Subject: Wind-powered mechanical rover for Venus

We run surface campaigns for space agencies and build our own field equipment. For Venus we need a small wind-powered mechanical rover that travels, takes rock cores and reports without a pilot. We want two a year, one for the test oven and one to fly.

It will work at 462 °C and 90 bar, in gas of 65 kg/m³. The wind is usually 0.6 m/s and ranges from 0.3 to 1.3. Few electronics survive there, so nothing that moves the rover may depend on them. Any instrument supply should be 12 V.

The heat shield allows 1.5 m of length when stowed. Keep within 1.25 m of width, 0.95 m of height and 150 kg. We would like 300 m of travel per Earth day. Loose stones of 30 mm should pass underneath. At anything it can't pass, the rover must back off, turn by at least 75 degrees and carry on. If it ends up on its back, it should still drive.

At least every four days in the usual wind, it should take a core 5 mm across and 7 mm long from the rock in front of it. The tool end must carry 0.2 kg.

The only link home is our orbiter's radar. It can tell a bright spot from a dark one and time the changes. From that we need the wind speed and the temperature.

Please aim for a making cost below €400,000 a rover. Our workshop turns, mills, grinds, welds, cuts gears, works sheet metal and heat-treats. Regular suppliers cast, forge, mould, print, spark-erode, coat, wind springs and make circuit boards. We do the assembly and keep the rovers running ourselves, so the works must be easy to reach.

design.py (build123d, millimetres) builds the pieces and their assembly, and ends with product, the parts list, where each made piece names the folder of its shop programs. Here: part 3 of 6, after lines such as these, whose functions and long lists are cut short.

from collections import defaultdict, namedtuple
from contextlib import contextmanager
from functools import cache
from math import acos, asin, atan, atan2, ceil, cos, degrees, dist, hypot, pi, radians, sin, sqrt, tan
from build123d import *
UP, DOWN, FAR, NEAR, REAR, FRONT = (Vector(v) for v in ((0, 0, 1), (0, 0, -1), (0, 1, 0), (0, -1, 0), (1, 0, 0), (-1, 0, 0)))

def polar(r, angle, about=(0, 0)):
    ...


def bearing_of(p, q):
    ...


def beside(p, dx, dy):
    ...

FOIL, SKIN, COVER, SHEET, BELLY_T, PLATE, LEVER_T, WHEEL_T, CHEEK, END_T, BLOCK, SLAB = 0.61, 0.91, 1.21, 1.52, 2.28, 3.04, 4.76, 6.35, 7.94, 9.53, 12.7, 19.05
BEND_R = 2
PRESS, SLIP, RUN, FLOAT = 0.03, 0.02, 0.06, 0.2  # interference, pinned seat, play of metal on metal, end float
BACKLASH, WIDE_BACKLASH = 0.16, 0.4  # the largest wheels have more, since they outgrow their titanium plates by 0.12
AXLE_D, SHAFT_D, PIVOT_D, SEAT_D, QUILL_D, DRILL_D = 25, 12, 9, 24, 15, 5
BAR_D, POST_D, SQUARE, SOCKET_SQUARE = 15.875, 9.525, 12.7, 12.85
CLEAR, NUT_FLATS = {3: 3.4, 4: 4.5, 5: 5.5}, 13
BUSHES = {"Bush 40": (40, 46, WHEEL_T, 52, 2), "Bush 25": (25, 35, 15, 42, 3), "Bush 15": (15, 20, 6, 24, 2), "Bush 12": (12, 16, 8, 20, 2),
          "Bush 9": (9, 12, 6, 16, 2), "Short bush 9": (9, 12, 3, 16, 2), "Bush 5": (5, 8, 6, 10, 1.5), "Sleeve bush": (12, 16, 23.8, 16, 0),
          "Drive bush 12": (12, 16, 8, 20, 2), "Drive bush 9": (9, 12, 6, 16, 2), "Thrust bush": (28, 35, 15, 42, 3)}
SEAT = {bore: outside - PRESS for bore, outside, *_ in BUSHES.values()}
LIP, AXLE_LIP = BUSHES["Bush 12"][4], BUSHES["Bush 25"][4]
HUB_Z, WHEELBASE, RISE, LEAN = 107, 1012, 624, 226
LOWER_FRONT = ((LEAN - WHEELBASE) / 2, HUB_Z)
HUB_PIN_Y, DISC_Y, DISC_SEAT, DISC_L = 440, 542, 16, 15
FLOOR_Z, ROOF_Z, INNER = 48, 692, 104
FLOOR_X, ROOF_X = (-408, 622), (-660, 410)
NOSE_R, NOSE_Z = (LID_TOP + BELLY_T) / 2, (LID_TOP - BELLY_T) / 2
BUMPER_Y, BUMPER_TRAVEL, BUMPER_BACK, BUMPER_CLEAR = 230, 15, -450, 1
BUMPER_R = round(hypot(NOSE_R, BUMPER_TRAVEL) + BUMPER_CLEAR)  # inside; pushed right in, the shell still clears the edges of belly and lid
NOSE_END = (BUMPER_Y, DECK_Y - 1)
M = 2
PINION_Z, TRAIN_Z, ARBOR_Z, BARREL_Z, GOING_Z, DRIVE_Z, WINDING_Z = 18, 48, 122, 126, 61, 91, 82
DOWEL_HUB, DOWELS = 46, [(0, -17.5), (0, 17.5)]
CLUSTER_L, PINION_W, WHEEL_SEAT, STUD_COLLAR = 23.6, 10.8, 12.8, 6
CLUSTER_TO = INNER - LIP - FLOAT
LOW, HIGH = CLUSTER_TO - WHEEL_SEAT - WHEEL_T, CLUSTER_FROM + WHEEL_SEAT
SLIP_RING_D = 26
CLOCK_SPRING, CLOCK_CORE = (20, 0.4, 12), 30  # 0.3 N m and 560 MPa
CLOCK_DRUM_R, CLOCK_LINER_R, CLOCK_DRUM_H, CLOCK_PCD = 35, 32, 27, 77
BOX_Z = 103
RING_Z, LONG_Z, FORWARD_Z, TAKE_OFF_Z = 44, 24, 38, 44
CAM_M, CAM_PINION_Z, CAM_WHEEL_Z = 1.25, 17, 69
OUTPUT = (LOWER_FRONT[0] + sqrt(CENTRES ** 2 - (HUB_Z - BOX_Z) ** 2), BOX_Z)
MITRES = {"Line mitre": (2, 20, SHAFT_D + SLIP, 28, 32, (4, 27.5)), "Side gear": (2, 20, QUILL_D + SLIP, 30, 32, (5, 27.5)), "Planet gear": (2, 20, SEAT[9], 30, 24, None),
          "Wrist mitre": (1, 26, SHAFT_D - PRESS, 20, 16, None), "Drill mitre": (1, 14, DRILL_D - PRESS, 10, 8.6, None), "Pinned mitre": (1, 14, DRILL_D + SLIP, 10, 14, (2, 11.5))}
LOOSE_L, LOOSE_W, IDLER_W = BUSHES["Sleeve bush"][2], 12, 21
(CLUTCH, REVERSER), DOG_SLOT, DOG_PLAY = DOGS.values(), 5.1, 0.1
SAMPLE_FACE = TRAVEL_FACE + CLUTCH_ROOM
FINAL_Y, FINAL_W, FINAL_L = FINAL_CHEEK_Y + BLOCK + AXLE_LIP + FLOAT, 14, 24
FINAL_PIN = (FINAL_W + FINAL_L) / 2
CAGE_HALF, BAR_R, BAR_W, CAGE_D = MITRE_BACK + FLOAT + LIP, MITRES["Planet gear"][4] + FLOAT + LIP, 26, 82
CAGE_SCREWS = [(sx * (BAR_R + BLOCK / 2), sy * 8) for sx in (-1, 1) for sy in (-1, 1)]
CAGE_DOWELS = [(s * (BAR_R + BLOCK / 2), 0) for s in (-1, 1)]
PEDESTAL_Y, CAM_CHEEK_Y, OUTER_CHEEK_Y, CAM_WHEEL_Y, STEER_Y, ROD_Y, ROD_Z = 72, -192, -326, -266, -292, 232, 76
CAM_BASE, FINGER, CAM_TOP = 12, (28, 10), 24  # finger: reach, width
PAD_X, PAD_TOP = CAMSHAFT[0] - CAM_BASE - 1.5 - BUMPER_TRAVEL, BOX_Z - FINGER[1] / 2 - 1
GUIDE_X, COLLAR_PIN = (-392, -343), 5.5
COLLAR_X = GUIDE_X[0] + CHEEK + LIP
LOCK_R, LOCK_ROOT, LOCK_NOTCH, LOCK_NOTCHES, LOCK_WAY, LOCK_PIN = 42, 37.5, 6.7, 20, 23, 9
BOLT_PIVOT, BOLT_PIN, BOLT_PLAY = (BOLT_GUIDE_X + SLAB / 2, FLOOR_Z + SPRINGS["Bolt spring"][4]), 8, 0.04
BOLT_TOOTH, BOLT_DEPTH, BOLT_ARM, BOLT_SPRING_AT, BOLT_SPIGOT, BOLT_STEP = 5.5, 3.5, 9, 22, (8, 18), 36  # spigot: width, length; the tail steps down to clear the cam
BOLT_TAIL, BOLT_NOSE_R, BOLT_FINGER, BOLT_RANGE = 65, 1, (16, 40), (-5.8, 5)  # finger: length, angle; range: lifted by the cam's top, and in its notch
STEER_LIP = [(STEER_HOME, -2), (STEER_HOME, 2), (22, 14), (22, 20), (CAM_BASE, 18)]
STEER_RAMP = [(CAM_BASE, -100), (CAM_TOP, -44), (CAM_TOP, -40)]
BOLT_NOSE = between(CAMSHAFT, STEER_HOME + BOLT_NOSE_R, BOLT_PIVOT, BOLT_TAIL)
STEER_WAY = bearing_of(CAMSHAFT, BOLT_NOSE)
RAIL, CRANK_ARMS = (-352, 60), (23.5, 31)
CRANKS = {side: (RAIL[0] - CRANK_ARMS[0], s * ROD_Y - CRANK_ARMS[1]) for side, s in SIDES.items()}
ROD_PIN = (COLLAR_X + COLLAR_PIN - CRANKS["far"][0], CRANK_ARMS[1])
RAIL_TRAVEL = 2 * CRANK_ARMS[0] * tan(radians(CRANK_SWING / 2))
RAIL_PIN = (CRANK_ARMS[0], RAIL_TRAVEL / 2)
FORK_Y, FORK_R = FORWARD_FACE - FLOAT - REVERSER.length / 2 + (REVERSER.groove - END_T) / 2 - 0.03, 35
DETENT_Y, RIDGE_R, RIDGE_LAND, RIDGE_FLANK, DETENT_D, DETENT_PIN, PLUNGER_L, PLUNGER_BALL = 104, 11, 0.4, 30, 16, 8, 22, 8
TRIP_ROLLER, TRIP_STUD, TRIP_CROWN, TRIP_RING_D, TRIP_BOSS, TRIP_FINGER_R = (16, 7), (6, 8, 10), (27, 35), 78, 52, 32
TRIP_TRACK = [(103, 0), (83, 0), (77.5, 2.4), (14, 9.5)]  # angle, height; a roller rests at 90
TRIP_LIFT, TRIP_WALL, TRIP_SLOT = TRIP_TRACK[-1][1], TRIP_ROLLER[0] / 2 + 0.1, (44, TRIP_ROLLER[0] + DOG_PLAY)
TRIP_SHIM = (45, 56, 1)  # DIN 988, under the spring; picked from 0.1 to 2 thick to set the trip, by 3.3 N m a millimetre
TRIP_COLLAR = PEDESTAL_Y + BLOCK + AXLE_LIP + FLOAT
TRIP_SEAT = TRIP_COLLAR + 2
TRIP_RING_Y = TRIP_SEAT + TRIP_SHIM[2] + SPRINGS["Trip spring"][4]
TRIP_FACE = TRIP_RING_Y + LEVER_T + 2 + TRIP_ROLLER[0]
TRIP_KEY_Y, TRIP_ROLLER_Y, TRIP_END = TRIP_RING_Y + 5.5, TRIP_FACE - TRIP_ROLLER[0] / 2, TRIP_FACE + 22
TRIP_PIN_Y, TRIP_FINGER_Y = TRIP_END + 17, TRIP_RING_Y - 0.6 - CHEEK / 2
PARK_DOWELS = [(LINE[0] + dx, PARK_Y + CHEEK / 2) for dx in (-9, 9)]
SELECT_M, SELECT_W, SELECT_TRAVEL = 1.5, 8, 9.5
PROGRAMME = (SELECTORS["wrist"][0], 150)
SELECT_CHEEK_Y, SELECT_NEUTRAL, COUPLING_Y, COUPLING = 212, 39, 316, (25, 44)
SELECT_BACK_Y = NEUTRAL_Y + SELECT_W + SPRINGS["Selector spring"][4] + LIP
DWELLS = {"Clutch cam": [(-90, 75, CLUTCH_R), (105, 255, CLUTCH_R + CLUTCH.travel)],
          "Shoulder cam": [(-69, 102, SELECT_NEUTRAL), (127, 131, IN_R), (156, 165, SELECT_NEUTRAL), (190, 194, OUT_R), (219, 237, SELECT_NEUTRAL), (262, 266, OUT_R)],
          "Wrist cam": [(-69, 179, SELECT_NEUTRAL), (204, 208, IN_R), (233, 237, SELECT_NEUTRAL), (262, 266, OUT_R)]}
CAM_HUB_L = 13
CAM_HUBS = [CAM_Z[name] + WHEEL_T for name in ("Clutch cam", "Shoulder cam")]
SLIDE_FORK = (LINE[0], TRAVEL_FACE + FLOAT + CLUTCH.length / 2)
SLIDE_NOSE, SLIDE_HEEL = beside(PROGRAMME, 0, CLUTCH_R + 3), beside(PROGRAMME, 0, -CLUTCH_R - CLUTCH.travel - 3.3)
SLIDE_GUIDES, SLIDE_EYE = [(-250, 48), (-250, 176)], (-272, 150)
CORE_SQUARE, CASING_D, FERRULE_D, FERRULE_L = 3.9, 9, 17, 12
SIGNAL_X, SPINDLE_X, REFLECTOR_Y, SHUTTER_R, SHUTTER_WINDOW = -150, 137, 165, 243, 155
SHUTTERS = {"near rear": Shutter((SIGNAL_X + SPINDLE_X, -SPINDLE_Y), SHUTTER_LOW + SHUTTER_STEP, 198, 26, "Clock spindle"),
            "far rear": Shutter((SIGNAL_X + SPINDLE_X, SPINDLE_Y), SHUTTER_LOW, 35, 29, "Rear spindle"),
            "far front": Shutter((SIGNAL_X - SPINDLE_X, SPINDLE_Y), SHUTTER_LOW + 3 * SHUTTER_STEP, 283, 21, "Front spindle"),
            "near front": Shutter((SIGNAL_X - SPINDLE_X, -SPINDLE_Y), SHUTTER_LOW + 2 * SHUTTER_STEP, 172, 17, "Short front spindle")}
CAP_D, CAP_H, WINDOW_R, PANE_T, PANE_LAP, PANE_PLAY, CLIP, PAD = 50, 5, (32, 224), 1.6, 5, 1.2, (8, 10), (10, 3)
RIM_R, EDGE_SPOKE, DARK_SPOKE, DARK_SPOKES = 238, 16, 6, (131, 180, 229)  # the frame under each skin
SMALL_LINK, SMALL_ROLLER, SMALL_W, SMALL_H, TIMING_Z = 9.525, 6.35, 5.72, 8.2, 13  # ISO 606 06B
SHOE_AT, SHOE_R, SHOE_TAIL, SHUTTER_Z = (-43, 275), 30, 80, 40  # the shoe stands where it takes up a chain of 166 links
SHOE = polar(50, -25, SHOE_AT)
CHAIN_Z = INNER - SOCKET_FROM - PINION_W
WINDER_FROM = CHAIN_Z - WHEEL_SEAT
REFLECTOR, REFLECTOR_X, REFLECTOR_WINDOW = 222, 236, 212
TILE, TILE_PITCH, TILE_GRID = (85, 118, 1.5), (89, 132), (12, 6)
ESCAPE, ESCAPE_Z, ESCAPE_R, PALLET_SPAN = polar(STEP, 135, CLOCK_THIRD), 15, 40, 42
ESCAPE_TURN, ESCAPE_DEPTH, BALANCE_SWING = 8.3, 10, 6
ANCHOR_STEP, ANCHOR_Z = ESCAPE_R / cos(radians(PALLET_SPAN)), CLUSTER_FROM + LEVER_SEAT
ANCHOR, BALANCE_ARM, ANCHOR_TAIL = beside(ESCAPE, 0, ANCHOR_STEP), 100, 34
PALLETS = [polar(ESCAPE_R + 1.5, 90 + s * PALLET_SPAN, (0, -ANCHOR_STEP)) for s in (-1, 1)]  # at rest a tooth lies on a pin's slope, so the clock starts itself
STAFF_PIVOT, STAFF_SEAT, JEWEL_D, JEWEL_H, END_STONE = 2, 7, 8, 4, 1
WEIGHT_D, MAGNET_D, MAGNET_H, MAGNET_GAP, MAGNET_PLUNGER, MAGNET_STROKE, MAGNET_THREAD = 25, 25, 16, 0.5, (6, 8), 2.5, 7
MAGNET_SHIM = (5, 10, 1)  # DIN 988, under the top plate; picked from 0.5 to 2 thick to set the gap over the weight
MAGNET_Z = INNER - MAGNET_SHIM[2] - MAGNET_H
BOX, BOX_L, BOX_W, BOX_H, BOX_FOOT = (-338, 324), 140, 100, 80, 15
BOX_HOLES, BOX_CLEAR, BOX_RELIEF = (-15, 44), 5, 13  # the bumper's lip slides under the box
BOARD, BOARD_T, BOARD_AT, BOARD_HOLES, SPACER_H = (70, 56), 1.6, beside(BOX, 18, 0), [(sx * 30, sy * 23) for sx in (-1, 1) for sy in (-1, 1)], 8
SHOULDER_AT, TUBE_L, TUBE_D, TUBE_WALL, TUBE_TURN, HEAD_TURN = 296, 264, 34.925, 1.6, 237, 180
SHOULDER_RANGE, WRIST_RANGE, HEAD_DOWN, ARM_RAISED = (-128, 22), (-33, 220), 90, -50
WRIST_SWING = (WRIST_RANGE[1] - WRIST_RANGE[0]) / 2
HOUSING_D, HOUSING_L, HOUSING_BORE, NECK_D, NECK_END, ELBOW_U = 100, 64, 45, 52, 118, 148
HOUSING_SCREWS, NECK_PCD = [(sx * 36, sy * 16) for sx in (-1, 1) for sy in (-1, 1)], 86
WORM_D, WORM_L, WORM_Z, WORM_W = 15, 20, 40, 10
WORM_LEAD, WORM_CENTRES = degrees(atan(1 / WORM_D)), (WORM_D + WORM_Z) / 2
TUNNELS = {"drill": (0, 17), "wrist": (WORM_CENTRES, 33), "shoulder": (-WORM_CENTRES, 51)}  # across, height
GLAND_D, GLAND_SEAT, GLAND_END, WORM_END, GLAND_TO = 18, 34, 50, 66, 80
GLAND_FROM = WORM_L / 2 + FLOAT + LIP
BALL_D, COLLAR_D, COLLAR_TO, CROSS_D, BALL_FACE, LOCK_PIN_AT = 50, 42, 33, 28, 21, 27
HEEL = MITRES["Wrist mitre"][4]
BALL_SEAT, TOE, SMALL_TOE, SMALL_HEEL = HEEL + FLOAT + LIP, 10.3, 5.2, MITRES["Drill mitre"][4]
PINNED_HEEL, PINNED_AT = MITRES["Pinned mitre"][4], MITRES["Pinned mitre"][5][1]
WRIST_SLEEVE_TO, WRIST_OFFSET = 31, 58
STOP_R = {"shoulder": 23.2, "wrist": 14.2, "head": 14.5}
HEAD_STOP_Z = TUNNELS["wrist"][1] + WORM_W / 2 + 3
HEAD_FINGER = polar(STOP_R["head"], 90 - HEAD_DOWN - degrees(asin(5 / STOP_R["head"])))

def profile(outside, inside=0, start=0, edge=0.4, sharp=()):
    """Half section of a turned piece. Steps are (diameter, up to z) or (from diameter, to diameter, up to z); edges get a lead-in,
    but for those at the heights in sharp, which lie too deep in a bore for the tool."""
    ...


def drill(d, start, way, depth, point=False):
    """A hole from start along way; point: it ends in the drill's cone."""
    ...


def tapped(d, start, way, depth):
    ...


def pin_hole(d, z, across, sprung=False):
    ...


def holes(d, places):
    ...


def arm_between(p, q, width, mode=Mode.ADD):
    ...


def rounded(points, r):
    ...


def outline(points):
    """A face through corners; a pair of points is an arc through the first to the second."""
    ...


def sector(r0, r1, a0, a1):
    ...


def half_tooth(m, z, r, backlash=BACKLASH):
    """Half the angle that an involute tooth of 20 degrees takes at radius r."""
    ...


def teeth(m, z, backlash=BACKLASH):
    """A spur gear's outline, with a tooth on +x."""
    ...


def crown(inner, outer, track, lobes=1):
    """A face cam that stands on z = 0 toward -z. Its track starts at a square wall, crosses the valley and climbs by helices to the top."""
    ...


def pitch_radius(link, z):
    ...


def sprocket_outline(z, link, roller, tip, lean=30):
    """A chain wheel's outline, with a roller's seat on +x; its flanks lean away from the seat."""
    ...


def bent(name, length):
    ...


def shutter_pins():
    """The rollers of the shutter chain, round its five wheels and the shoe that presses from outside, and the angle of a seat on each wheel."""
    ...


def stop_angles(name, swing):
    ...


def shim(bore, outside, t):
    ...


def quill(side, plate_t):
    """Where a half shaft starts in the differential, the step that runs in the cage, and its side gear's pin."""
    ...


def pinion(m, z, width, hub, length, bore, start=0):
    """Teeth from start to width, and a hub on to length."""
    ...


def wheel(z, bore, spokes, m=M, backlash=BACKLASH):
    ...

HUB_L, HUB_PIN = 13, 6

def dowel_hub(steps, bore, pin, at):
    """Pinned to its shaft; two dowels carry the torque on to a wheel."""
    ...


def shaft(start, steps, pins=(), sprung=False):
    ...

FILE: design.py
def dog_sleeve(dog):
    """Spaces the two loose wheels and carries the dog."""
    half = (dog.length + dog.travel + FLOAT) / 2
    with BuildPart() as part:
        revolve(profile([(dog.sleeve, half)], SHAFT_D + SLIP, start=-half, edge=0.3), Axis.Z)
        pin_hole(5, 0, dog.sleeve)
    return part.part


def make_clutch_sleeve():
    return dog_sleeve(CLUTCH)


def make_reverse_sleeve():
    return dog_sleeve(REVERSER)


def dog_ring(dog):
    """Slides on a cross pin; three dowels stand out of each face."""
    with BuildPart() as part:
        revolve(profile([(dog.d, dog.length / 2)], dog.sleeve + DOG_PLAY, start=-dog.length / 2), Axis.Z)
        revolve(profile([(dog.d + 2, dog.groove / 2)], dog.root, start=-dog.groove / 2, edge=0), Axis.Z, mode=Mode.SUBTRACT)
        Box(dog.pin + 1, DOG_SLOT, dog.length, mode=Mode.SUBTRACT)
        for k in range(3):
            drill(5 - PRESS, (*polar(dog.pcd / 2, 90 + 120 * k), -dog.length / 2), UP, dog.length)
    return part.part


def make_clutch_dog():
    return dog_ring(CLUTCH)


def make_reverse_dog():
    return dog_ring(REVERSER)


def make_pinned_pinion():
    with BuildPart() as part:
        pinion(M, PINION_Z, FINAL_W, SEAT_D, FINAL_L, SHAFT_D + SLIP)
        pin_hole(4, FINAL_PIN, SEAT_D)
    return part.part


def make_ring_gear():
    with BuildPart() as part:
        with BuildSketch():
            add(teeth(M, RING_Z))
            holes(SEAT[15], [(0, 0)])
            holes(CLEAR[5], CAGE_SCREWS)
            holes(6 - PRESS, CAGE_DOWELS)
        extrude(amount=BLOCK)
    return part.part


def make_cage_end():
    with BuildPart() as part:
        with BuildSketch():
            Circle(CAGE_D / 2)
            holes(SEAT[15], [(0, 0)])
            holes(CLEAR[5], CAGE_SCREWS)
            holes(6 - PRESS, CAGE_DOWELS)
        extrude(amount=END_T)
    return part.part


def make_cage_bar():
    with BuildPart() as part:
        with BuildSketch():
            Rectangle(2 * CAGE_HALF, BAR_W)
            Circle((PIVOT_D - PRESS) / 2, mode=Mode.SUBTRACT)
        extrude(amount=BLOCK)
        for x, y in CAGE_SCREWS:
            s = 1 if x > 0 else -1
            tapped(5, (s * CAGE_HALF, y, BLOCK / 2), FRONT * s, 17)
        for s in (-1, 1):
            drill(6 - PRESS, (s * CAGE_HALF, 0, BLOCK / 2), FRONT * s, 13, point=True)
    return part.part


def make_cross_pin():
    return shaft(-BAR_R - BLOCK, [(PIVOT_D, BAR_R + BLOCK)])


def make_trip_shaft():
    start, step, pin = quill(1, END_T)
    collar, spigot = (TRIP_SHIM[1], TRIP_SEAT), (TRIP_SHIM[0] - FLOAT, TRIP_SEAT + 6)
    with BuildPart() as part:
        revolve(profile([step, (AXLE_D, TRIP_COLLAR), collar, spigot, (AXLE_D, TRIP_FACE - FLOAT), (DISC_SEAT - RUN, TRIP_END)], start=start, edge=0.6), Axis.Z)
        tapped(10, (0, 0, TRIP_END), DOWN, 17)
        pin_hole(*pin, QUILL_D)
        pin_hole(TRIP_STUD[0], TRIP_KEY_Y, AXLE_D)
    return part.part


def make_trip_shim():
    return shim(*TRIP_SHIM)


def make_trip_ring():
    """Its slot runs on the shaft's two rollers, and it carries the two that climb; its flange pushes the finger."""
    length = TRIP_FACE - 0.5 - TRIP_RING_Y
    with BuildPart() as part:
        revolve(profile([(TRIP_RING_D, LEVER_T), (TRIP_BOSS, length)], AXLE_D + DOG_PLAY), Axis.Z)
        Box(*TRIP_SLOT, 2 * length, mode=Mode.SUBTRACT)
        for side in (-1, 1):
            drill(TRIP_STUD[0] - PRESS, (0, side * TRIP_BOSS / 2, TRIP_ROLLER_Y - TRIP_RING_Y), NEAR * side, TRIP_STUD[2] + 0.5, point=True)
    return part.part


def make_trip_stud():
    (shank, journal, depth), width = TRIP_STUD, TRIP_ROLLER[1] + 2 * FLOAT
    return shaft(-depth, [(shank, 0), (journal - RUN, width), (11, width + 1.5)])


def make_trip_roller():
    """Its ends are eased, since the ramps are helices."""
    (d, width), eased = TRIP_ROLLER, TRIP_ROLLER[0] - 0.3
    with BuildPart() as part:
        revolve(profile([(eased, d, 1.5), (d, width - 1.5), (d, eased, width)], TRIP_STUD[1] + SLIP, edge=0), Axis.Z)
    return part.part


def make_trip_hub():
    """Pinned to the far half shaft; it turns on the trip shaft's end while the rollers climb."""
    (inner, outer), length = TRIP_CROWN, TRIP_PIN_Y + 8 - TRIP_FACE
    with BuildPart() as part:
        revolve(profile([(2 * outer, WHEEL_T), (34, length)], [(DISC_SEAT + SLIP, TRIP_END - TRIP_FACE), (AXLE_D + SLIP, length)], edge=0), Axis.Z)
        add(crown(inner, outer, TRIP_TRACK, 2))
        with PolarLocations(inner, 2, 90):  # the walls lie along the rollers
            Box(3 * (outer - inner), TRIP_WALL, TRIP_LIFT, align=(Align.CENTER, Align.MIN, Align.MAX), mode=Mode.SUBTRACT)
        pin_hole(8, TRIP_PIN_Y - TRIP_FACE, 34)
    return part.part


def make_trip_finger():
    tip = polar(TRIP_FINGER_R + 8, bearing_of(LOWER_FRONT, RAIL), beside(LOWER_FRONT, -RAIL[0], -RAIL[1]))
    with BuildPart() as part:
        with BuildSketch():
            Circle(10)
            arm_between((0, 0), tip, 16)
            holes(SHAFT_D + SLIP, [(0, 0)])
        extrude(amount=CHEEK)
        pin_hole(4, CHEEK / 2, 40)
    return part.part


def mitre(name):
    """A straight mitre gear: the apex is the origin, the hub lies toward +z, a tooth on +x."""
    m, z, bore, hub, back, pin = MITRES[name]
    r, lean = m * z / 2, sqrt(0.5)
    cone = r / lean
    toe = 0.73 if z > 20 else 0.67

    def corner(height, side):
        a = side * radians(half_tooth(m, z / lean, cone + height, 0.2 * m))
        rise = ((cone + height) * cos(a) - cone) * lean
        return Vector(r + rise, (cone + height) * sin(a), r - rise)

    heights = [m * h for h in (-1.45, -0.5, 0, 0.5, 1)]
    heel = [corner(h, -1) for h in heights] + [corner(h, 1) for h in heights[::-1]]
    root_r, root_z = r - 1.25 * m * lean, r + 1.25 * m * lean
    body = [(bore / 2, root_z * toe * 0.99), (root_r * toe * 0.99, root_z * toe * 0.99), (root_r * 1.01, root_z * 1.01), (hub / 2, root_z * 1.01 + 0.4), (hub / 2, back), (bore / 2, back)]
    with BuildPart() as part:
        revolve(outline(body).rotate(Axis.X, 90), Axis.Z)
        with PolarLocations(0, z):
            add(Solid.make_loft([Wire.make_polygon(heel), Wire.make_polygon([p * toe for p in heel])], ruled=True))
        if pin:
            pin_hole(*pin, hub)
    return part.part


def make_cam_pinion():
    with BuildPart() as part:
        pinion(CAM_M, CAM_PINION_Z, 10, 0, 10, PIVOT_D - PRESS)
    return part.part


def make_cam_wheel():
    with BuildPart() as part:
        extrude(wheel(CAM_WHEEL_Z, SLIP_RING_D - PRESS, (18, 36, 5, 7, 3), CAM_M), END_T, dir=UP)
    return part.part


def make_freewheel_inner():
    with BuildPart() as part:
        revolve(profile([(17, 3), (19, 7), (17, 10)], SHAFT_D - PRESS, edge=0), Axis.Z)
    return part.part


def make_freewheel_outer():
    with BuildPart() as part:
        revolve(profile([(SEAT_D, 10)], [(17.1, 2.9), (19.1, 7.1), (17.1, 10)], edge=0), Axis.Z)
    return part.part


def make_camshaft():
    return shaft(OUTER_CHEEK_Y, [(PIVOT_D, OUTER_CHEEK_Y + CHEEK + LIP + FLOAT), (SHAFT_D, CAM_CHEEK_Y - LIP - FLOAT), (PIVOT_D, CAM_CHEEK_Y + CHEEK)],
                 [(3, STEER_Y), (3, -ROD_Y)], sprung=True)


def make_reset_cam():
    """At the end of a turn its finger pushes the bumper out, slips off the pad and rests above it."""
    reach, width = FINGER
    with BuildPart() as part:
        with BuildSketch():
            Circle(CAM_BASE)
            arm_between((0, 0), (reach - width / 2, 0), width)
            Circle((SHAFT_D + SLIP) / 2, mode=Mode.SUBTRACT)
        extrude(amount=CHEEK)
        drill(3, (0, -CAM_TOP, CHEEK / 2), FAR, 2 * CAM_TOP)
    return part.part


def make_steering_cam():
    """At home the bolt's nose rests in its hollow. Past the lip it drops, and the bolt is in until the ramp has drawn it, about 70 degrees before home.
    The reset cam meets the dog at 42, so it draws the dog from a rover that runs straight; the nose then runs down the slope and turns the cams home."""
    face = lambda r, angle: polar(r, STEER_WAY + angle)
    arc = lambda p, q: (face((p[0] + q[0]) / 2, (p[1] + q[1]) / 2), face(*q))
    foot, crest, brow = STEER_RAMP
    with BuildPart() as part:
        with BuildSketch() as sketch:
            add(outline([*(face(*p) for p in STEER_LIP), (face(CAM_BASE, 180), face(*foot)), arc(foot, crest), face(*brow), arc(brow, STEER_LIP[0])]))
            fillet(sketch.vertices(), 0.8)
            Circle((SHAFT_D + SLIP) / 2, mode=Mode.SUBTRACT)
        extrude(amount=CHEEK)
        drill(3, (0, -CAM_TOP, CHEEK / 2), FAR, 2 * CAM_TOP)
    return part.part


def make_lock_bolt():
    """Drawn about its pivot, at rest. The spigot under its tail stands in the spring."""
    local = lambda p: beside(p, -BOLT_PIVOT[0], -BOLT_PIVOT[1])
    notch = Rot(0, 0, -BOLT_RANGE[1]) * Location(local(LOWER_FRONT), LOCK_WAY)
    tip, neck, half, (length, wedge) = LOCK_R - BOLT_DEPTH, LOCK_R + 1.5, BOLT_TOOTH / 2, BOLT_FINGER
    head = [tuple(point(notch, *p))[:2] for p in ((neck + BOLT_ARM, half), (tip, half), (tip, -half), (neck, -half))]
    apex = polar(-BOLT_NOSE_R / sin(radians(wedge / 2)), STEER_WAY + wedge / 2, local(BOLT_NOSE))
    heel, toe = (polar(length, STEER_WAY + a, apex) for a in (wedge, 0))
    tail = [(BOLT_STEP - 4, 0), (BOLT_STEP + 2, -BOLT_ARM), (heel[0], -BOLT_ARM), heel, apex, toe, (BOLT_STEP + BOLT_ARM, toe[1]), (BOLT_STEP, BOLT_ARM)]
    with BuildPart() as part:
        with BuildSketch() as sketch:
            Circle(BOLT_ARM)
            add(outline([(-BOLT_ARM / 2, 0), *tail, (BOLT_ARM / 2, BOLT_ARM), *head]))
            with Locations((BOLT_SPRING_AT, 0)):
                Rectangle(*BOLT_SPIGOT, align=(Align.CENTER, Align.MAX))
            fillet(sketch.vertices(), BOLT_NOSE_R)
            Circle((BOLT_PIN + BOLT_PLAY) / 2, mode=Mode.SUBTRACT)
        extrude(amount=END_T)
    return part.part


def make_lock_wheel():
    """Where the bolt lands on a tooth, it rides there until the next notch has come round."""
    with BuildPart() as part:
        with BuildSketch():
            Circle(LOCK_R)
            with PolarLocations(LOCK_R, LOCK_NOTCHES, LOCK_WAY):
                RectangleRounded(2 * (LOCK_R - LOCK_ROOT), LOCK_NOTCH, 1, mode=Mode.SUBTRACT)
            holes(AXLE_D + SLIP, [(0, 0)])
            holes(5 - PRESS, DOWELS)
        extrude(amount=END_T)
    return part.part


def make_lock_hub():
    return dowel_hub([(DOWEL_HUB, 2 * LOCK_PIN)], AXLE_D, 8, LOCK_PIN)


def make_bumper():
    with BuildPart() as part:
        bent("Bumper", 2 * BUMPER_Y)
    return part.part


def make_bumper_plate():
    half = sqrt(BUMPER_R ** 2 - (BUMPER_BACK - PLATE - FLOOR_X[0]) ** 2)
    low, windows = ROD_Z - FLOOR_Z - NOSE_Z, [FINAL_Y + FINAL_W / 2 + k * 55 for k in range(-6, 8)]  # two clear the ring gear and the lock wheel
    with BuildPart() as part:
        with BuildSketch():
            Rectangle(2 * NOSE_END[1] - 4, 2 * half)
            holes(PIVOT_D + 0.1, [(s * ROD_Y, low) for s in (-1, 1)])
            holes(44, [(y, HUB_Z - FLOOR_Z - NOSE_Z) for y in windows if abs(abs(y) - ROD_Y) > 20 and abs(y) < NOSE_END[1] - 30])
        extrude(amount=PLATE)
    return part.part


def make_push_rod():
    return shaft(BUMPER_BACK - 2, [(PIVOT_D, BUMPER_BACK), (SHAFT_D, PAD_X - CHEEK), (PIVOT_D, PAD_X)], [(5, COLLAR_X + COLLAR_PIN)])


def make_rod_collar():
    with BuildPart() as part:
        revolve(profile([(18, GUIDE_X[1] - LIP - BUMPER_TRAVEL - COLLAR_X)], SHAFT_D + SLIP), Axis.Z)
        pin_hole(5, COLLAR_PIN, 18)
    return part.part


def make_reset_pad():
    with BuildPart() as part:
        with BuildSketch():
            add(rounded([(-10, -10), (10, -10), (10, PAD_TOP - ROD_Z), (-10, PAD_TOP - ROD_Z)], 3))
            Circle((PIVOT_D - PRESS) / 2, mode=Mode.SUBTRACT)
        extrude(amount=CHEEK)
    return part.part


def make_bell_crank():
    with BuildPart() as part:
        with BuildSketch():
            Circle(14)
            Polygon((0, 0), RAIL_PIN, ROD_PIN, align=None)
            arm_between(RAIL_PIN, ROD_PIN, 13)
            for p, outward in ((RAIL_PIN, 0.4), (ROD_PIN, 3.3)):
                way = bearing_of((0, 0), p)
                arm_between((0, 0), polar(outward, way, p), 13)
                arm_between(polar(-0.9, way, p), polar(outward, way, p), 5.1, Mode.SUBTRACT)
            holes(SEAT[9], [(0, 0)])
        extrude(amount=PLATE)
    return part.part


RAIL_PINS = [y + RAIL_PIN[1] for _, y in CRANKS.values()]
RIDGE_Y = DETENT_Y + RAIL_TRAVEL / 2


def make_shift_rail():
    with BuildPart() as part:
        revolve(profile([(SHAFT_D, RAIL_PINS[1] + 7)], start=RAIL_PINS[0] - 7), Axis.Z)
        for y in RAIL_PINS:
            pin_hole(5, y, SHAFT_D)
        pin_hole(4, RIDGE_Y + DETENT_PIN, SHAFT_D)
        for d, y in ((5, FORK_Y), (4, TRIP_FINGER_Y)):
            drill(d - PRESS, (0, -SHAFT_D, y), FAR, 2 * SHAFT_D)
    return part.part


def make_shift_fork():
    centre = beside(OUTPUT, -RAIL[0], -RAIL[1])
    way = bearing_of(centre, (0, 0))
    with BuildPart() as part:
        with BuildSketch():
            Circle(10)
            Polygon(polar(10, way + 90), polar(FORK_R - 2, way + 45, centre), polar(FORK_R - 2, way, centre), polar(FORK_R - 2, way - 45, centre), polar(10, way - 90), align=None)
            add(sector(REVERSER.root / 2 + 0.4, FORK_R, way - 85, way + 85).translate(centre))
            holes(REVERSER.root + 0.8, [centre])
            holes(SHAFT_D + SLIP, [(0, 0)])
        extrude(amount=END_T)
        pin_hole(5, END_T / 2, 2 * FORK_R)
    return part.part


def make_detent_ring():
    land, d = RIDGE_LAND / 2, DETENT_D
    foot = land + (RIDGE_R - d / 2) / tan(radians(RIDGE_FLANK))
    with BuildPart() as part:
        revolve(profile([(d, -foot), (d, 2 * RIDGE_R, -land), (2 * RIDGE_R, land), (2 * RIDGE_R, d, foot), (d, DETENT_PIN + 5)], SHAFT_D + SLIP, start=-7, edge=0.3), Axis.Z)
        pin_hole(4, DETENT_PIN, d)
    return part.part


def make_plunger_body():
    with BuildPart() as part:
        revolve(profile([(10, 12, 1), (12, PLUNGER_L)], edge=0), Axis.Z)
        drill(PLUNGER_BALL + 0.1, (0, 0, 0), UP, 10)
        hex_socket(6, PLUNGER_L, 4)
    return part.part


def make_plunger_ball():
    with BuildPart() as part:
        Sphere(PLUNGER_BALL / 2)
    return part.part


def make_pivot_pin():
    """Screwed down on the belly from below."""
    with BuildPart() as part:
        revolve(profile([(PIVOT_D, LIP + PLATE + FLOAT), (14, LIP + PLATE + FLOAT + 2)]), Axis.Z)
        drill(5, (0, 0, 0), UP, 8)
    return part.part


def make_clutch_slide():
    x, park = SLIDE_GUIDES[0][0], PARK_DOWELS[0]
    with BuildPart() as part:
        with BuildSketch():
            arm_between((x, park[1] + 6), (x, SLIDE_NOSE[1]), 22)
            for p, width in ((park, 12), (SLIDE_FORK, 22), (SLIDE_HEEL, 18), (SLIDE_NOSE, 18), (SLIDE_EYE, 18)):
                arm_between((x, p[1]), p, width)
            for p in SLIDE_GUIDES:
                arm_between(beside(p, 0, -CLUTCH.travel), p, PIVOT_D + 0.2, Mode.SUBTRACT)
            holes(5, PARK_DOWELS)
            for places, d in (([SLIDE_FORK], SHAFT_D), ([SLIDE_HEEL, SLIDE_NOSE], 6), ([SLIDE_EYE], 8)):
                holes(d - PRESS, places)
        extrude(amount=LEVER_T)
    return part.part


def make_fork_peg():
    below = BOX_Z - FLOOR_Z - FLOAT
    return shaft(0, [(SHAFT_D, LEVER_T), (15, below - CLUTCH.d / 2 - 0.5), (6, below - CLUTCH.root / 2 - 0.5)])


def make_take_off_pinion():
    with BuildPart() as part:
        pinion(M, PINION_Z, LOOSE_W, 20, LOOSE_L, PIVOT_D - PRESS)
    return part.part


def make_selector_pinion():
    with BuildPart() as part:
        pinion(SELECT_M, PINION_Z, SELECT_W, 0, SELECT_W, PIVOT_D - PRESS)
    return part.part


def flex_socket(z):
    """Takes the core of a flexible shaft, which is swaged in on the bench."""
    drill(4.8, (0, 0, z), DOWN, 12, point=True)


def make_take_off_shaft():
    return shaft(SAMPLE_FACE, [(PIVOT_D, COUPLING_Y + 12)])


def make_counter_shaft():
    return shaft(SELECT_CHEEK_Y - 7, [(PIVOT_D, SELECT_BACK_Y + CHEEK)])


def make_collar():
    with BuildPart() as part:
        revolve(profile([(BAR_D, 6)], PIVOT_D - PRESS), Axis.Z)
    return part.part


def make_selector_spindle():
    tip, r = PROGRAMME[1] + SELECT_NEUTRAL, PIVOT_D / 2
    return shaft(tip, [(PIVOT_D - 6, PIVOT_D, tip + r), (PIVOT_D, COUPLING_Y + 12)])


def make_slip_coupling():
    """The squared end of a flexible shaft's core plugs into it, and slides there as the selector moves."""
    d, length = COUPLING
    with BuildPart() as part:
        revolve(profile([(d, length)]), Axis.Z)
        drill(PIVOT_D, (0, 0, 0), UP, 12)
        with Locations((0, 0, length)):
            Box(CORE_SQUARE, CORE_SQUARE, 2 * (length - 13), mode=Mode.SUBTRACT)
    return part.part


def make_ferrule():
    """Holds an end of a flexible shaft's casing, which is crimped into it."""
    with BuildPart() as part:
        revolve(profile([(FERRULE_D, 0), (FERRULE_D + 4, 2)], CASING_D + 0.2, start=-FERRULE_L), Axis.Z)
    return part.part


def make_programme_shaft():
    return shaft(-2, [(PIVOT_D, LIP + FLOAT), (SHAFT_D, CLUSTER_TO), (PIVOT_D, INNER + 2.8)], [(4, z + CAM_HUB_L / 2) for z in CAM_HUBS])


def make_cam_hub():
    """Its pin and dowels set the angle and the height of the cams beside it."""
    return dowel_hub([(DOWEL_HUB, CAM_HUB_L)], SHAFT_D, 4, CAM_HUB_L / 2)


def programme_cam(name):
    with BuildPart() as part:
        with BuildSketch() as sketch:
            add(outline([p for a, b, r in DWELLS[name] for p in (polar(r, a), (polar(r, (a + b) / 2), polar(r, b)))]))
            fillet(sketch.vertices(), 4)
            holes(SHAFT_D + SLIP, [(0, 0)])
            holes(5 - PRESS, DOWELS)
        extrude(amount=WHEEL_T)
    return part.part


def make_clutch_cam():
    return programme_cam("Clutch cam")


def make_shoulder_cam():
    return programme_cam("Shoulder cam")


def make_wrist_cam():
    return programme_cam("Wrist cam")


# ================================================================ clock and signals
CLOCK_SHOULDER = LOW - AXLE_LIP - FLOAT
CLOCK_SPRING_Z = LOW - CLOCK_DRUM_H + 2.5


def make_clock_arbor():
    with BuildPart() as part:
        revolve(profile([(SEAT_D, WINDER_FROM + WHEEL_T), (CLOCK_CORE, CLOCK_SHOULDER), (AXLE_D, LOW + 15 + FLOAT), (SEAT_D, CLUSTER_TO)], SEAT[12], start=LIP), Axis.Z)
        drill(4 - PRESS, (CLOCK_CORE / 2 + 1, 0, CLOCK_SPRING_Z + CLOCK_SPRING[0] / 2), FRONT, CLOCK_CORE / 2 - 4)
    return part.part


def make_arbor_ring():
    with BuildPart() as part:
        revolve(profile([(34, CLUSTER_TO - LOW - 15 - FLOAT)], SEAT_D - PRESS), Axis.Z)
    return part.part


def make_clock_wheel():
    with BuildPart() as part:
        with BuildSketch():
            add(wheel(GOING_Z, SEAT[25], (25, 52, 3, 12)))
            holes(CLEAR[3], [polar(CLOCK_PCD / 2, 120 * k) for k in range(3)])
        extrude(amount=WHEEL_T)
    return part.part


def make_clock_drum():
    with BuildPart() as part:
        revolve(profile([(CLOCK_PCD + 7, CLOCK_DRUM_H)], [(CLOCK_CORE + 4, 2), (2 * CLOCK_DRUM_R, CLOCK_DRUM_H)]), Axis.Z)
        for k in range(3):
            tapped(3, (*polar(CLOCK_PCD / 2, 120 * k), CLOCK_DRUM_H), DOWN, 7)
    return part.part


def make_drum_liner():
    """The spring's bridle slips on it whenever the wind gives more than the clock takes."""
    with BuildPart() as part:
        revolve(profile([(2 * CLOCK_DRUM_R + PRESS, CLOCK_DRUM_H - 0.5)], 2 * CLOCK_LINER_R, start=2.5), Axis.Z)
    return part.part


def make_escape_wheel():
    tooth = ((ESCAPE_R - ESCAPE_DEPTH, -10), (ESCAPE_R, -1.2), (ESCAPE_R, 0), (ESCAPE_R - ESCAPE_DEPTH, 0))
    with BuildPart() as part:
        with BuildSketch():
            add(outline([polar(r, 360 * k / ESCAPE_Z + a) for k in range(ESCAPE_Z) for r, a in tooth]))
            Circle((SEAT_D - PRESS) / 2, mode=Mode.SUBTRACT)
        extrude(amount=PLATE)
    return part.part


def make_anchor():
    """Anchor and balance bar in one: two pin pallets, two weights, and a tail for the spring that centres it.
    With 0.0035 kg m2 on 0.18 N m a radian it beats in 0.44 s; the shutter is a third of that inertia at the escape wheel."""
    weights = [(s * BALANCE_ARM, 0) for s in (-1, 1)]
    with BuildPart() as part:
        with BuildSketch():
            Circle(12)
            for p, width in [*((p, 12) for p in PALLETS), *((p, 14) for p in weights), ((0, ANCHOR_TAIL), 14)]:
                arm_between((0, 0), p, width)
            with Locations(*weights):
                Circle(WEIGHT_D / 2 + 5)
            holes(STAFF_SEAT - PRESS, [(0, 0)])
            holes(6 - PRESS, [*PALLETS, (0, ANCHOR_TAIL)])
            holes(WEIGHT_D - PRESS, weights)
        extrude(amount=PLATE)
    return part.part


def make_balance_weight():
    return shaft(-14, [(40, 0), (WEIGHT_D + SLIP, MAGNET_Z - MAGNET_GAP - ANCHOR_Z)])


def make_balance_staff():
    top = INNER - END_STONE - 0.3
    with BuildPart() as part:
        revolve(profile([(STAFF_PIVOT, JEWEL_H + 1), (POST_D, ANCHOR_Z), (STAFF_SEAT, INNER - JEWEL_H - 1), (STAFF_PIVOT, top)], start=END_STONE, edge=0.5), Axis.Z)
    return part.part


def make_jewel():
    with BuildPart() as part:
        revolve(profile([(JEWEL_D, 0), (JEWEL_D + 4, JEWEL_H)], start=-2.2, edge=0.3), Axis.Z)
        drill(STAFF_PIVOT + 0.04, (0, 0, JEWEL_H), DOWN, JEWEL_H - END_STONE)
    return part.part


def make_trim_magnet():
    with BuildPart() as part:
        revolve(profile([(MAGNET_D, MAGNET_H)]), Axis.Z)
        drill(4, (0, 0, MAGNET_H), DOWN, MAGNET_THREAD)
        drill(MAGNET_PLUNGER[0] + RUN, (0, 0, 0), UP, MAGNET_PLUNGER[1])
    return part.part

def make_magnet_plunger():
    """Its tip is ground square."""
    with BuildPart() as part:
        revolve(profile([MAGNET_PLUNGER], edge=0), Axis.Z)
    return part.part


def make_magnet_shim():
    return shim(*MAGNET_SHIM)


def spindle(name, pin=CHAIN_Z + LEVER_T + HUB_L - HUB_PIN):
    top = SHUTTERS[name].z + FOIL + CAP_H - ROOF_Z
    return shaft(-2, [(PIVOT_D, LIP + FLOAT), (SHAFT_D, CLUSTER_TO), (PIVOT_D, top)], [(4, pin), (3, top - CAP_H / 2)])


def make_clock_spindle():
    """The clock turns it; the hub that drives the chain only runs on it."""
    return spindle("near rear", LOW - HUB_L + HUB_PIN)


def make_rear_spindle():
    return spindle("far rear")


def make_front_spindle():
    return spindle("far front")


def make_short_front_spindle():
    return spindle("near front")


def make_shutter_wheel():
    with BuildPart() as part:
        extrude(wheel(SHUTTER_Z, SEAT_D - PRESS, (18, 32, 4, 7, 3)), WHEEL_T, dir=UP)
    return part.part


def make_chain_hub():
    with BuildPart() as part:
        revolve(profile([(SEAT_D, WHEEL_T), (30, CHAIN_Z - WINDER_FROM), (SEAT_D, CLUSTER_L)], SEAT[12]), Axis.Z)
    return part.part


def chain_wheel(z):
    with BuildPart() as part:
        with BuildSketch():
            add(sprocket_outline(z, SMALL_LINK, SMALL_ROLLER, pitch_radius(SMALL_LINK, z) + 0.4 * SMALL_ROLLER, 22))
            Circle((SEAT_D - PRESS) / 2, mode=Mode.SUBTRACT)
        extrude(amount=LEVER_T)
    return part.part


def make_chain_wheel_13():
    return chain_wheel(TIMING_Z)


def make_chain_wheel_17():
    return chain_wheel(SHUTTERS["near front"].teeth)


def make_chain_wheel_21():
    return chain_wheel(SHUTTERS["far front"].teeth)


def make_chain_wheel_26():
    return chain_wheel(SHUTTERS["near rear"].teeth)


def make_chain_wheel_29():
    return chain_wheel(SHUTTERS["far rear"].teeth)


def make_chain_shoe():
    """The rollers run on its rim, and its spring keeps 10 N in the chain."""
    centre = beside(SHOE_AT, -SHOE[0], -SHOE[1])
    with BuildPart() as part:
        with BuildSketch():
            Circle(17)
            arm_between((0, 0), centre, 16)
            arm_between((0, 0), (0, SHOE_TAIL), 12)
            with Locations(centre):
                Circle(SHOE_R)
            holes(2 * SHOE_R - 14, [centre])
            holes(SEAT_D - PRESS, [(0, 0)])
            holes(6 - PRESS, [(0, SHOE_TAIL)])
        extrude(amount=LEVER_T)
    return part.part


def make_shutter_chain():
    pins, _ = shutter_pins()
    with BuildPart() as part:
        for k in (0, 1):
            with BuildSketch(*[Plane.XY.offset(s * (SMALL_W / 2 + (k + 0.5) * 1.2) - 0.6) for s in (-1, 1)]):
                add([SlotCenterToCenter(dist(p, q), SMALL_H, rotation=bearing_of(p, q), mode=Mode.PRIVATE).translate(((p[0] + q[0]) / 2, (p[1] + q[1]) / 2))
                     for p, q in list(zip(pins, pins[1:] + pins[:1]))[k::2]])
            extrude(amount=1.2)
        with Locations(*pins):
            Cylinder(SMALL_ROLLER / 2, SMALL_W + 1.2)
    return part.part


PANE_R, PANE_EDGE = (WINDOW_R[0] - PANE_LAP, WINDOW_R[1] + PANE_LAP), PANE_LAP + PANE_PLAY


def round_pane(angles, along, chord=0):
    """Places on the frame's opening, with the way that they point into it: on the rim at these angles, and along each straight edge."""
    return [*((polar(sqrt((PANE_R[1] + PANE_PLAY) ** 2 - chord ** 2 / 4), a), a + 180) for a in angles),
            *((polar(PANE_EDGE, s * (SHUTTER_WINDOW / 2 + 90), polar(along, s * SHUTTER_WINDOW / 2)), s * (SHUTTER_WINDOW / 2 - 90)) for s in (-1, 1))]


CLIPS, PADS = round_pane((-60, 0, 60), SHUTTER_R / 3, CLIP[1]), round_pane((-45, 45), SHUTTER_R / 2)


def make_shutter():
    with BuildPart() as part:
        with BuildSketch():
            Circle(SHUTTER_R)
            window = sector(*WINDOW_R, -SHUTTER_WINDOW / 2, SHUTTER_WINDOW / 2)
            add(window.fillet_2d(3, window.vertices()), mode=Mode.SUBTRACT)
            holes(16.1, [(0, 0)])
        extrude(amount=FOIL)
    return part.part


def make_shutter_frame():
    """Carries skin and pane. Hot, its rim sags 0.9 at the window and 0.25 across from it; the next disc lies 2.1 below,
    and the lowest frame then clears the roof's beam channel by 4.1 and its spar by 2.6."""
    rim = PANE_R[1] + PANE_PLAY
    with BuildPart() as part:
        with BuildSketch():
            Circle(RIM_R)
            Circle(rim, mode=Mode.SUBTRACT)
            Circle(PANE_R[0] - PANE_PLAY)
            edges = [(s * SHUTTER_WINDOW / 2, s * (PANE_EDGE + EDGE_SPOKE / 2), EDGE_SPOKE) for s in (-1, 1)]
            for way, aside, width in edges + [(a, 0, DARK_SPOKE) for a in DARK_SPOKES]:
                with Locations(Location(polar(aside, way + 90), way)):
                    Rectangle(rim + 2, width, align=(Align.MIN, Align.CENTER))
            holes(16.1, [(0, 0)])
        extrude(amount=LEVER_T)
    return part.part


def make_shutter_pane():
    """Lets radar through, and balances the dark side."""
    (inner, a), (outer, b) = ((r, SHUTTER_WINDOW / 2 + degrees(asin(PANE_LAP / r))) for r in PANE_R)
    with BuildPart() as part:
        extrude(outline([polar(inner, -a), polar(outer, -b), ((outer, 0), polar(outer, b)), polar(inner, a), ((inner, 0), polar(inner, -a))]), PANE_T, dir=UP)
    return part.part


def make_pane_clip():
    """The pane lies loose under the skin on five of these, so the frame can grow 0.9 past it in the heat."""
    with BuildPart() as part:
        with BuildSketch():
            Rectangle(*CLIP, align=(Align.MIN, Align.CENTER))
        extrude(amount=SHEET)
    return part.part


def make_pane_pad():
    """Drawn squeezed. Four keep the pane's edge off the frame."""
    with BuildPart() as part:
        Box(PANE_PLAY + 0.1, *PAD, align=(Align.MIN, Align.CENTER, Align.MAX))
    return part.part


def make_shutter_hub():
    with BuildPart() as part:
        revolve(profile([(16, 0), (CAP_D, CAP_H)], PIVOT_D - PRESS, start=-FOIL - LEVER_T), Axis.Z)
        pin_hole(3, CAP_H / 2, CAP_D)
    return part.part


REFLECTOR_BEND, REFLECTOR_RELIEF = 1 + FOIL, 4
REFLECTOR_LEG = REFLECTOR / sqrt(2) - REFLECTOR_BEND
FACET = [(REFLECTOR_BEND + REFLECTOR_RELIEF, REFLECTOR_BEND), (REFLECTOR_LEG, REFLECTOR_BEND), (REFLECTOR_BEND, REFLECTOR_LEG), (REFLECTOR_BEND, REFLECTOR_BEND + REFLECTOR_RELIEF)]


def make_reflector():
    """Three triangular faces, folded from one blank; dust drains at the apex."""
    b, start = REFLECTOR_BEND, REFLECTOR_BEND + REFLECTOR_RELIEF
    with BuildPart() as part:
        extrude(outline(FACET), FOIL, dir=UP)
        extrude(Plane.YZ * outline(FACET), FOIL, dir=REAR)
        extrude(Plane.ZX * outline(FACET), FOIL, dir=FAR)
        corner = sector(b - FOIL, b, 180, 270).translate((b, b))
        extrude(Plane.YZ.offset(start) * corner, REFLECTOR_LEG - start, dir=REAR)
        extrude(Plane.ZX.offset(start) * corner, REFLECTOR_LEG - start, dir=FAR)
    return part.part


def make_solar_tile():
    with BuildPart() as part:
        Box(*TILE, align=(Align.CENTER, Align.CENTER, Align.MIN))
    return part.part


def make_cell_strip():
    """Its fingers space two rows of tiles and earth their backs."""
    with BuildPart() as part:
        with BuildSketch():
            Rectangle(2 * TILE_PITCH[0] - 6, 3)
            with GridLocations(20, 0, 9, 1):
                RectangleRounded(12, TILE_PITCH[1] - TILE[1] - 0.6, 1)
            Circle(CLEAR[5] / 2, mode=Mode.SUBTRACT)
        extrude(amount=SKIN)
    return part.part


# ================================================================ instrument box
def make_box_hood():
    with BuildPart() as part:
        bent("Box hood", BOX_W)
    return part.part


def make_box_end():
    """The slots let the gas reach the board's thermistor and pass the cables."""
    length = BOX_L - 2 * COVER - 2 * BEND_R
    with BuildPart() as part:
        bent("Box end", length)
        for s in (-1, 1):
            for x in BOX_HOLES:
                drill(CLEAR[4], (s * x, -9, 0), UP, COVER)
            with Locations((s * length / 2, 0, 0)):
                Box(2 * BOX_RELIEF, 3 * BOX_FOOT, 2 * BOX_CLEAR, mode=Mode.SUBTRACT)
        with BuildSketch(Plane.XZ.offset(-5)):
            with Locations((0, 42)), GridLocations(0, 11, 1, 4):
                SlotOverall(100, 7)
        extrude(amount=10, mode=Mode.SUBTRACT)
    return part.part


def make_board():
    with BuildPart() as part:
        with BuildSketch():
            Rectangle(*BOARD)
            holes(3.2, BOARD_HOLES)
        extrude(amount=BOARD_T)
    return part.part


def make_board_spacer():
    with BuildPart() as part:
        revolve(profile([(6.35, SPACER_H)], CLEAR[3], edge=0.3), Axis.Z)
    return part.part


# ================================================================ arm
def make_shoulder_housing():
    """+x points down the beam; the three tunnels take the two worms and the drill's spindle."""
    with BuildPart() as part:
        revolve(profile([(HOUSING_D, HOUSING_L)], HOUSING_BORE, edge=0.8), Axis.Z)
        for name, (y, z) in TUNNELS.items():
            drill(GLAND_D + 5, (GLAND_SEAT, y, z), REAR, HOUSING_D / 2 - GLAND_SEAT + 1)
            drill(GLAND_D - PRESS, (GLAND_SEAT, y, z), FRONT, GLAND_SEAT + (GLAND_FROM if y else -15))
            if y:
                drill(SEAT[9], (-GLAND_FROM, y, z), FRONT, 10)
        for p in HOUSING_SCREWS:
            tapped(5, p, UP, 8)
        for k in range(4):
            tapped(5, (*polar(NECK_PCD / 2, 90 * k), HOUSING_L), DOWN, 8)
        drill(5 - PRESS, (-HOUSING_D / 2, 0, HEAD_STOP_Z), REAR, HOUSING_D / 2)
    return part.part


NECK_FROM = TUNNELS["shoulder"][1] + WORM_W / 2 + FLOAT + AXLE_LIP


def make_shoulder_neck():
    with BuildPart() as part:
        revolve(profile([(HOUSING_BORE - 0.04, HOUSING_L), (HOUSING_D, HOUSING_L + 6), (66, HOUSING_L + 14), (66, NECK_D, HOUSING_L + 30), (NECK_D, NECK_END)], SEAT[25], start=NECK_FROM), Axis.Z)
        for k in range(4):
            drill(CLEAR[5], (*polar(NECK_PCD / 2, 90 * k), HOUSING_L), UP, 6)
        for a in stop_angles("shoulder", (SHOULDER_RANGE[1] - SHOULDER_RANGE[0]) / 2):
            drill(3 - PRESS, (*polar(STOP_R["shoulder"], a), NECK_END), DOWN, 8, point=True)
    return part.part


TRUNNION_FROM = TUNNELS["shoulder"][1] - WORM_W / 2


def make_shoulder_trunnion():
    collar = NECK_END + AXLE_LIP + FLOAT
    with BuildPart() as part:
        revolve(profile([(22, TRUNNION_FROM + WORM_W), (AXLE_D, collar), (NECK_D, ELBOW_U - BALL_FACE), (CROSS_D, ELBOW_U - BALL_SEAT)], SEAT[12], start=TRUNNION_FROM), Axis.Z)
        drill(3 - PRESS, (STOP_R["shoulder"], 0, collar), UP, ELBOW_U - BALL_FACE - collar)
    return part.part


WHEEL_HUB = TRUNNION_FROM - LIP - FLOAT - TUNNELS["wrist"][1] - WORM_W / 2
SLEEVE_PIN = TUNNELS["wrist"][1] + (WORM_W + WHEEL_HUB) / 2


def worm_wheel(bore, hub):
    twist = degrees(WORM_W * tan(radians(WORM_LEAD)) / (WORM_Z / 2))
    with BuildPart() as part:
        ends = [teeth(1, WORM_Z).outer_wire().rotate(Axis.Z, s * twist / 2).translate((0, 0, s * WORM_W / 2)) for s in (-1, 1)]
        add(Solid.make_loft(ends, ruled=True))
        if hub:
            revolve(profile([(20, WORM_W / 2 + hub)]), Axis.Z)
            drill(3, (0, 0, WORM_W / 2 + hub / 2), REAR, 11)
            drill(5 - PRESS, (*HEAD_FINGER, -WORM_W / 2), UP, WORM_W)
        drill(bore, (0, 0, -WORM_W), UP, 3 * WORM_W)
    return part.part


def make_shoulder_wheel():
    return worm_wheel(22 - PRESS, 0)


def make_wrist_wheel():
    return worm_wheel(SHAFT_D + SLIP, WHEEL_HUB)


def make_worm():
    """Module 1, one start, right-handed; a groove lies on +x at z = 0."""
    half = lambda r: pi / 4 + BACKLASH / 4 + (r - WORM_D / 2) * tan(radians(20))
    root, tip = WORM_D / 2 - 1.25, WORM_D / 2 + 1
    groove = Face(Wire.make_polygon([(root, 0, -half(root)), (tip + 0.3, 0, -half(tip + 0.3)), (tip + 0.3, 0, half(tip + 0.3)), (root, 0, half(root))]))
    turn = Solid.sweep(groove, Wire([Edge.make_helix(pi, pi, WORM_D / 2)]), is_frenet=True)
    with BuildPart() as part:
        Cylinder(tip, WORM_L, rotation=(0, 0, 90))
        for k in range(-4, 4):
            add(turn.translate((0, 0, k * pi)), mode=Mode.SUBTRACT)
        Hole((PIVOT_D - PRESS) / 2)
    return part.part


def make_worm_spindle():
    with BuildPart() as part:
        revolve(profile([(PIVOT_D, WORM_END)], start=-GLAND_FROM - 8), Axis.Z)
        flex_socket(WORM_END)
    return part.part


def make_drill_input():
    with BuildPart() as part:
        revolve(profile([(DRILL_D, SMALL_HEEL), (SHAFT_D, WORM_L / 2), (PIVOT_D, WORM_END)], start=SMALL_TOE, edge=0.3), Axis.Z)
        flex_socket(WORM_END)
    return part.part


def make_gland():
    with BuildPart() as part:
        revolve(profile([(GLAND_D, GLAND_SEAT), (GLAND_D + 4, GLAND_TO)], [(SEAT[9], GLAND_END), (FERRULE_D - PRESS, GLAND_TO)], start=GLAND_FROM), Axis.Z)
    return part.part


def sleeve(start, end, pin=None):
    with BuildPart() as part:
        revolve(profile([(SHAFT_D, end)], [(SEAT[5], start + 7), (7.5, end - 7), (SEAT[5], end)], start=start, edge=0.3), Axis.Z)
        if pin:
            drill(3, (0, 0, pin), REAR, SHAFT_D)
    return part.part


SLEEVE_FROM = TUNNELS["wrist"][1] - WORM_W / 2


def make_shoulder_sleeve():
    return sleeve(SLEEVE_FROM, ELBOW_U - TOE, SLEEVE_PIN)


def make_arm_sleeve():
    return sleeve(TOE, TUBE_L - TOE)


def make_shoulder_drill_shaft():
    return shaft(TUNNELS["drill"][1] - PINNED_HEEL, [(DRILL_D, ELBOW_U - SMALL_TOE)], [(2, TUNNELS["drill"][1] - PINNED_AT)])


def make_arm_drill_shaft():
    return shaft(SMALL_TOE, [(DRILL_D, TUBE_L - SMALL_TOE)])


def make_wrist_drill_shaft():
    return shaft(SMALL_TOE, [(DRILL_D, WRIST_OFFSET - SMALL_TOE)], [(2, WRIST_OFFSET - PINNED_AT)])


def lock_pins(z, inner):
    for s in (-1, 1):
        drill(3 - PRESS, (s * inner, 0, z), REAR * s, COLLAR_D / 2 - inner + 1)


def make_knuckle():
    """The socket points along +z, the joint's axis is y."""
    r, collar = BALL_D / 2, COLLAR_D / 2
    with BuildPart() as part:
        ball = [(0, -r), ((r, 0), (collar, sqrt(r * r - collar * collar))), (collar, COLLAR_TO - 1), (collar - 1, COLLAR_TO), (0, COLLAR_TO)]
        revolve(outline(ball).rotate(Axis.X, 90), Axis.Z)
        revolve(profile([(30, BALL_SEAT), (TUBE_D + 0.075, COLLAR_TO - 0.5), (TUBE_D + 0.075, TUBE_D + 1.075, COLLAR_TO)], start=-15, edge=0), Axis.Z, mode=Mode.SUBTRACT)
        drill(CROSS_D + SLIP, (0, -r, 0), FAR, BALL_D)
        lock_pins(LOCK_PIN_AT, 16)
    return part.part


def make_knuckle_cap():
    with BuildPart() as part:
        dome = [(0, BALL_FACE - 4), (CROSS_D / 2 - 0.4, BALL_FACE - 4), (CROSS_D / 2 + 2 * SLIP, BALL_FACE - 3.6), (CROSS_D / 2 + 2 * SLIP, BALL_FACE), (15.5, BALL_FACE), (15.5, BALL_FACE + 1), ((8, BALL_FACE + 3.9), (0, BALL_FACE + 5))]
        revolve(outline(dome).rotate(Axis.X, 90), Axis.Z)
    return part.part


def make_arm_tube():
    with BuildPart() as part:
        revolve(profile([(TUBE_D, TUBE_L - BALL_SEAT)], TUBE_D - 2 * TUBE_WALL, start=BALL_SEAT, edge=0), Axis.Z)
        for z in (LOCK_PIN_AT, TUBE_L - LOCK_PIN_AT):
            pin_hole(3, z, TUBE_D)
    return part.part


def make_tube_plug():
    with BuildPart() as part:
        revolve(profile([(TUBE_D - 2 * TUBE_WALL - 0.125, BALL_SEAT + 18)], SEAT[12], start=BALL_SEAT), Axis.Z)
        pin_hole(3, LOCK_PIN_AT, TUBE_D)
    return part.part


def make_wrist_bearing():
    with BuildPart() as part:
        revolve(profile([(CROSS_D, BALL_FACE), (35, WRIST_SLEEVE_TO)], SEAT[15], start=BALL_SEAT), Axis.Z)
        for a in stop_angles("wrist", WRIST_SWING):
            drill(3 - PRESS, (*polar(STOP_R["wrist"], a), WRIST_SLEEVE_TO), DOWN, 6.5, point=True)
    return part.part


TRUNNION_END = WRIST_OFFSET - PINNED_HEEL - FLOAT - BUSHES["Bush 5"][4]


def make_wrist_trunnion():
    collar, face = WRIST_SLEEVE_TO + LIP + FLOAT, WRIST_OFFSET - BALL_FACE
    with BuildPart() as part:
        revolve(profile([(SHAFT_D, HEEL), (QUILL_D, collar), (35, face), (CROSS_D, face + 3), (SHAFT_D, TRUNNION_END)], SEAT[5], start=TOE, edge=0.3), Axis.Z)
        drill(3 - PRESS, (STOP_R["wrist"], 0, collar), UP, 7.5)
    return part.part
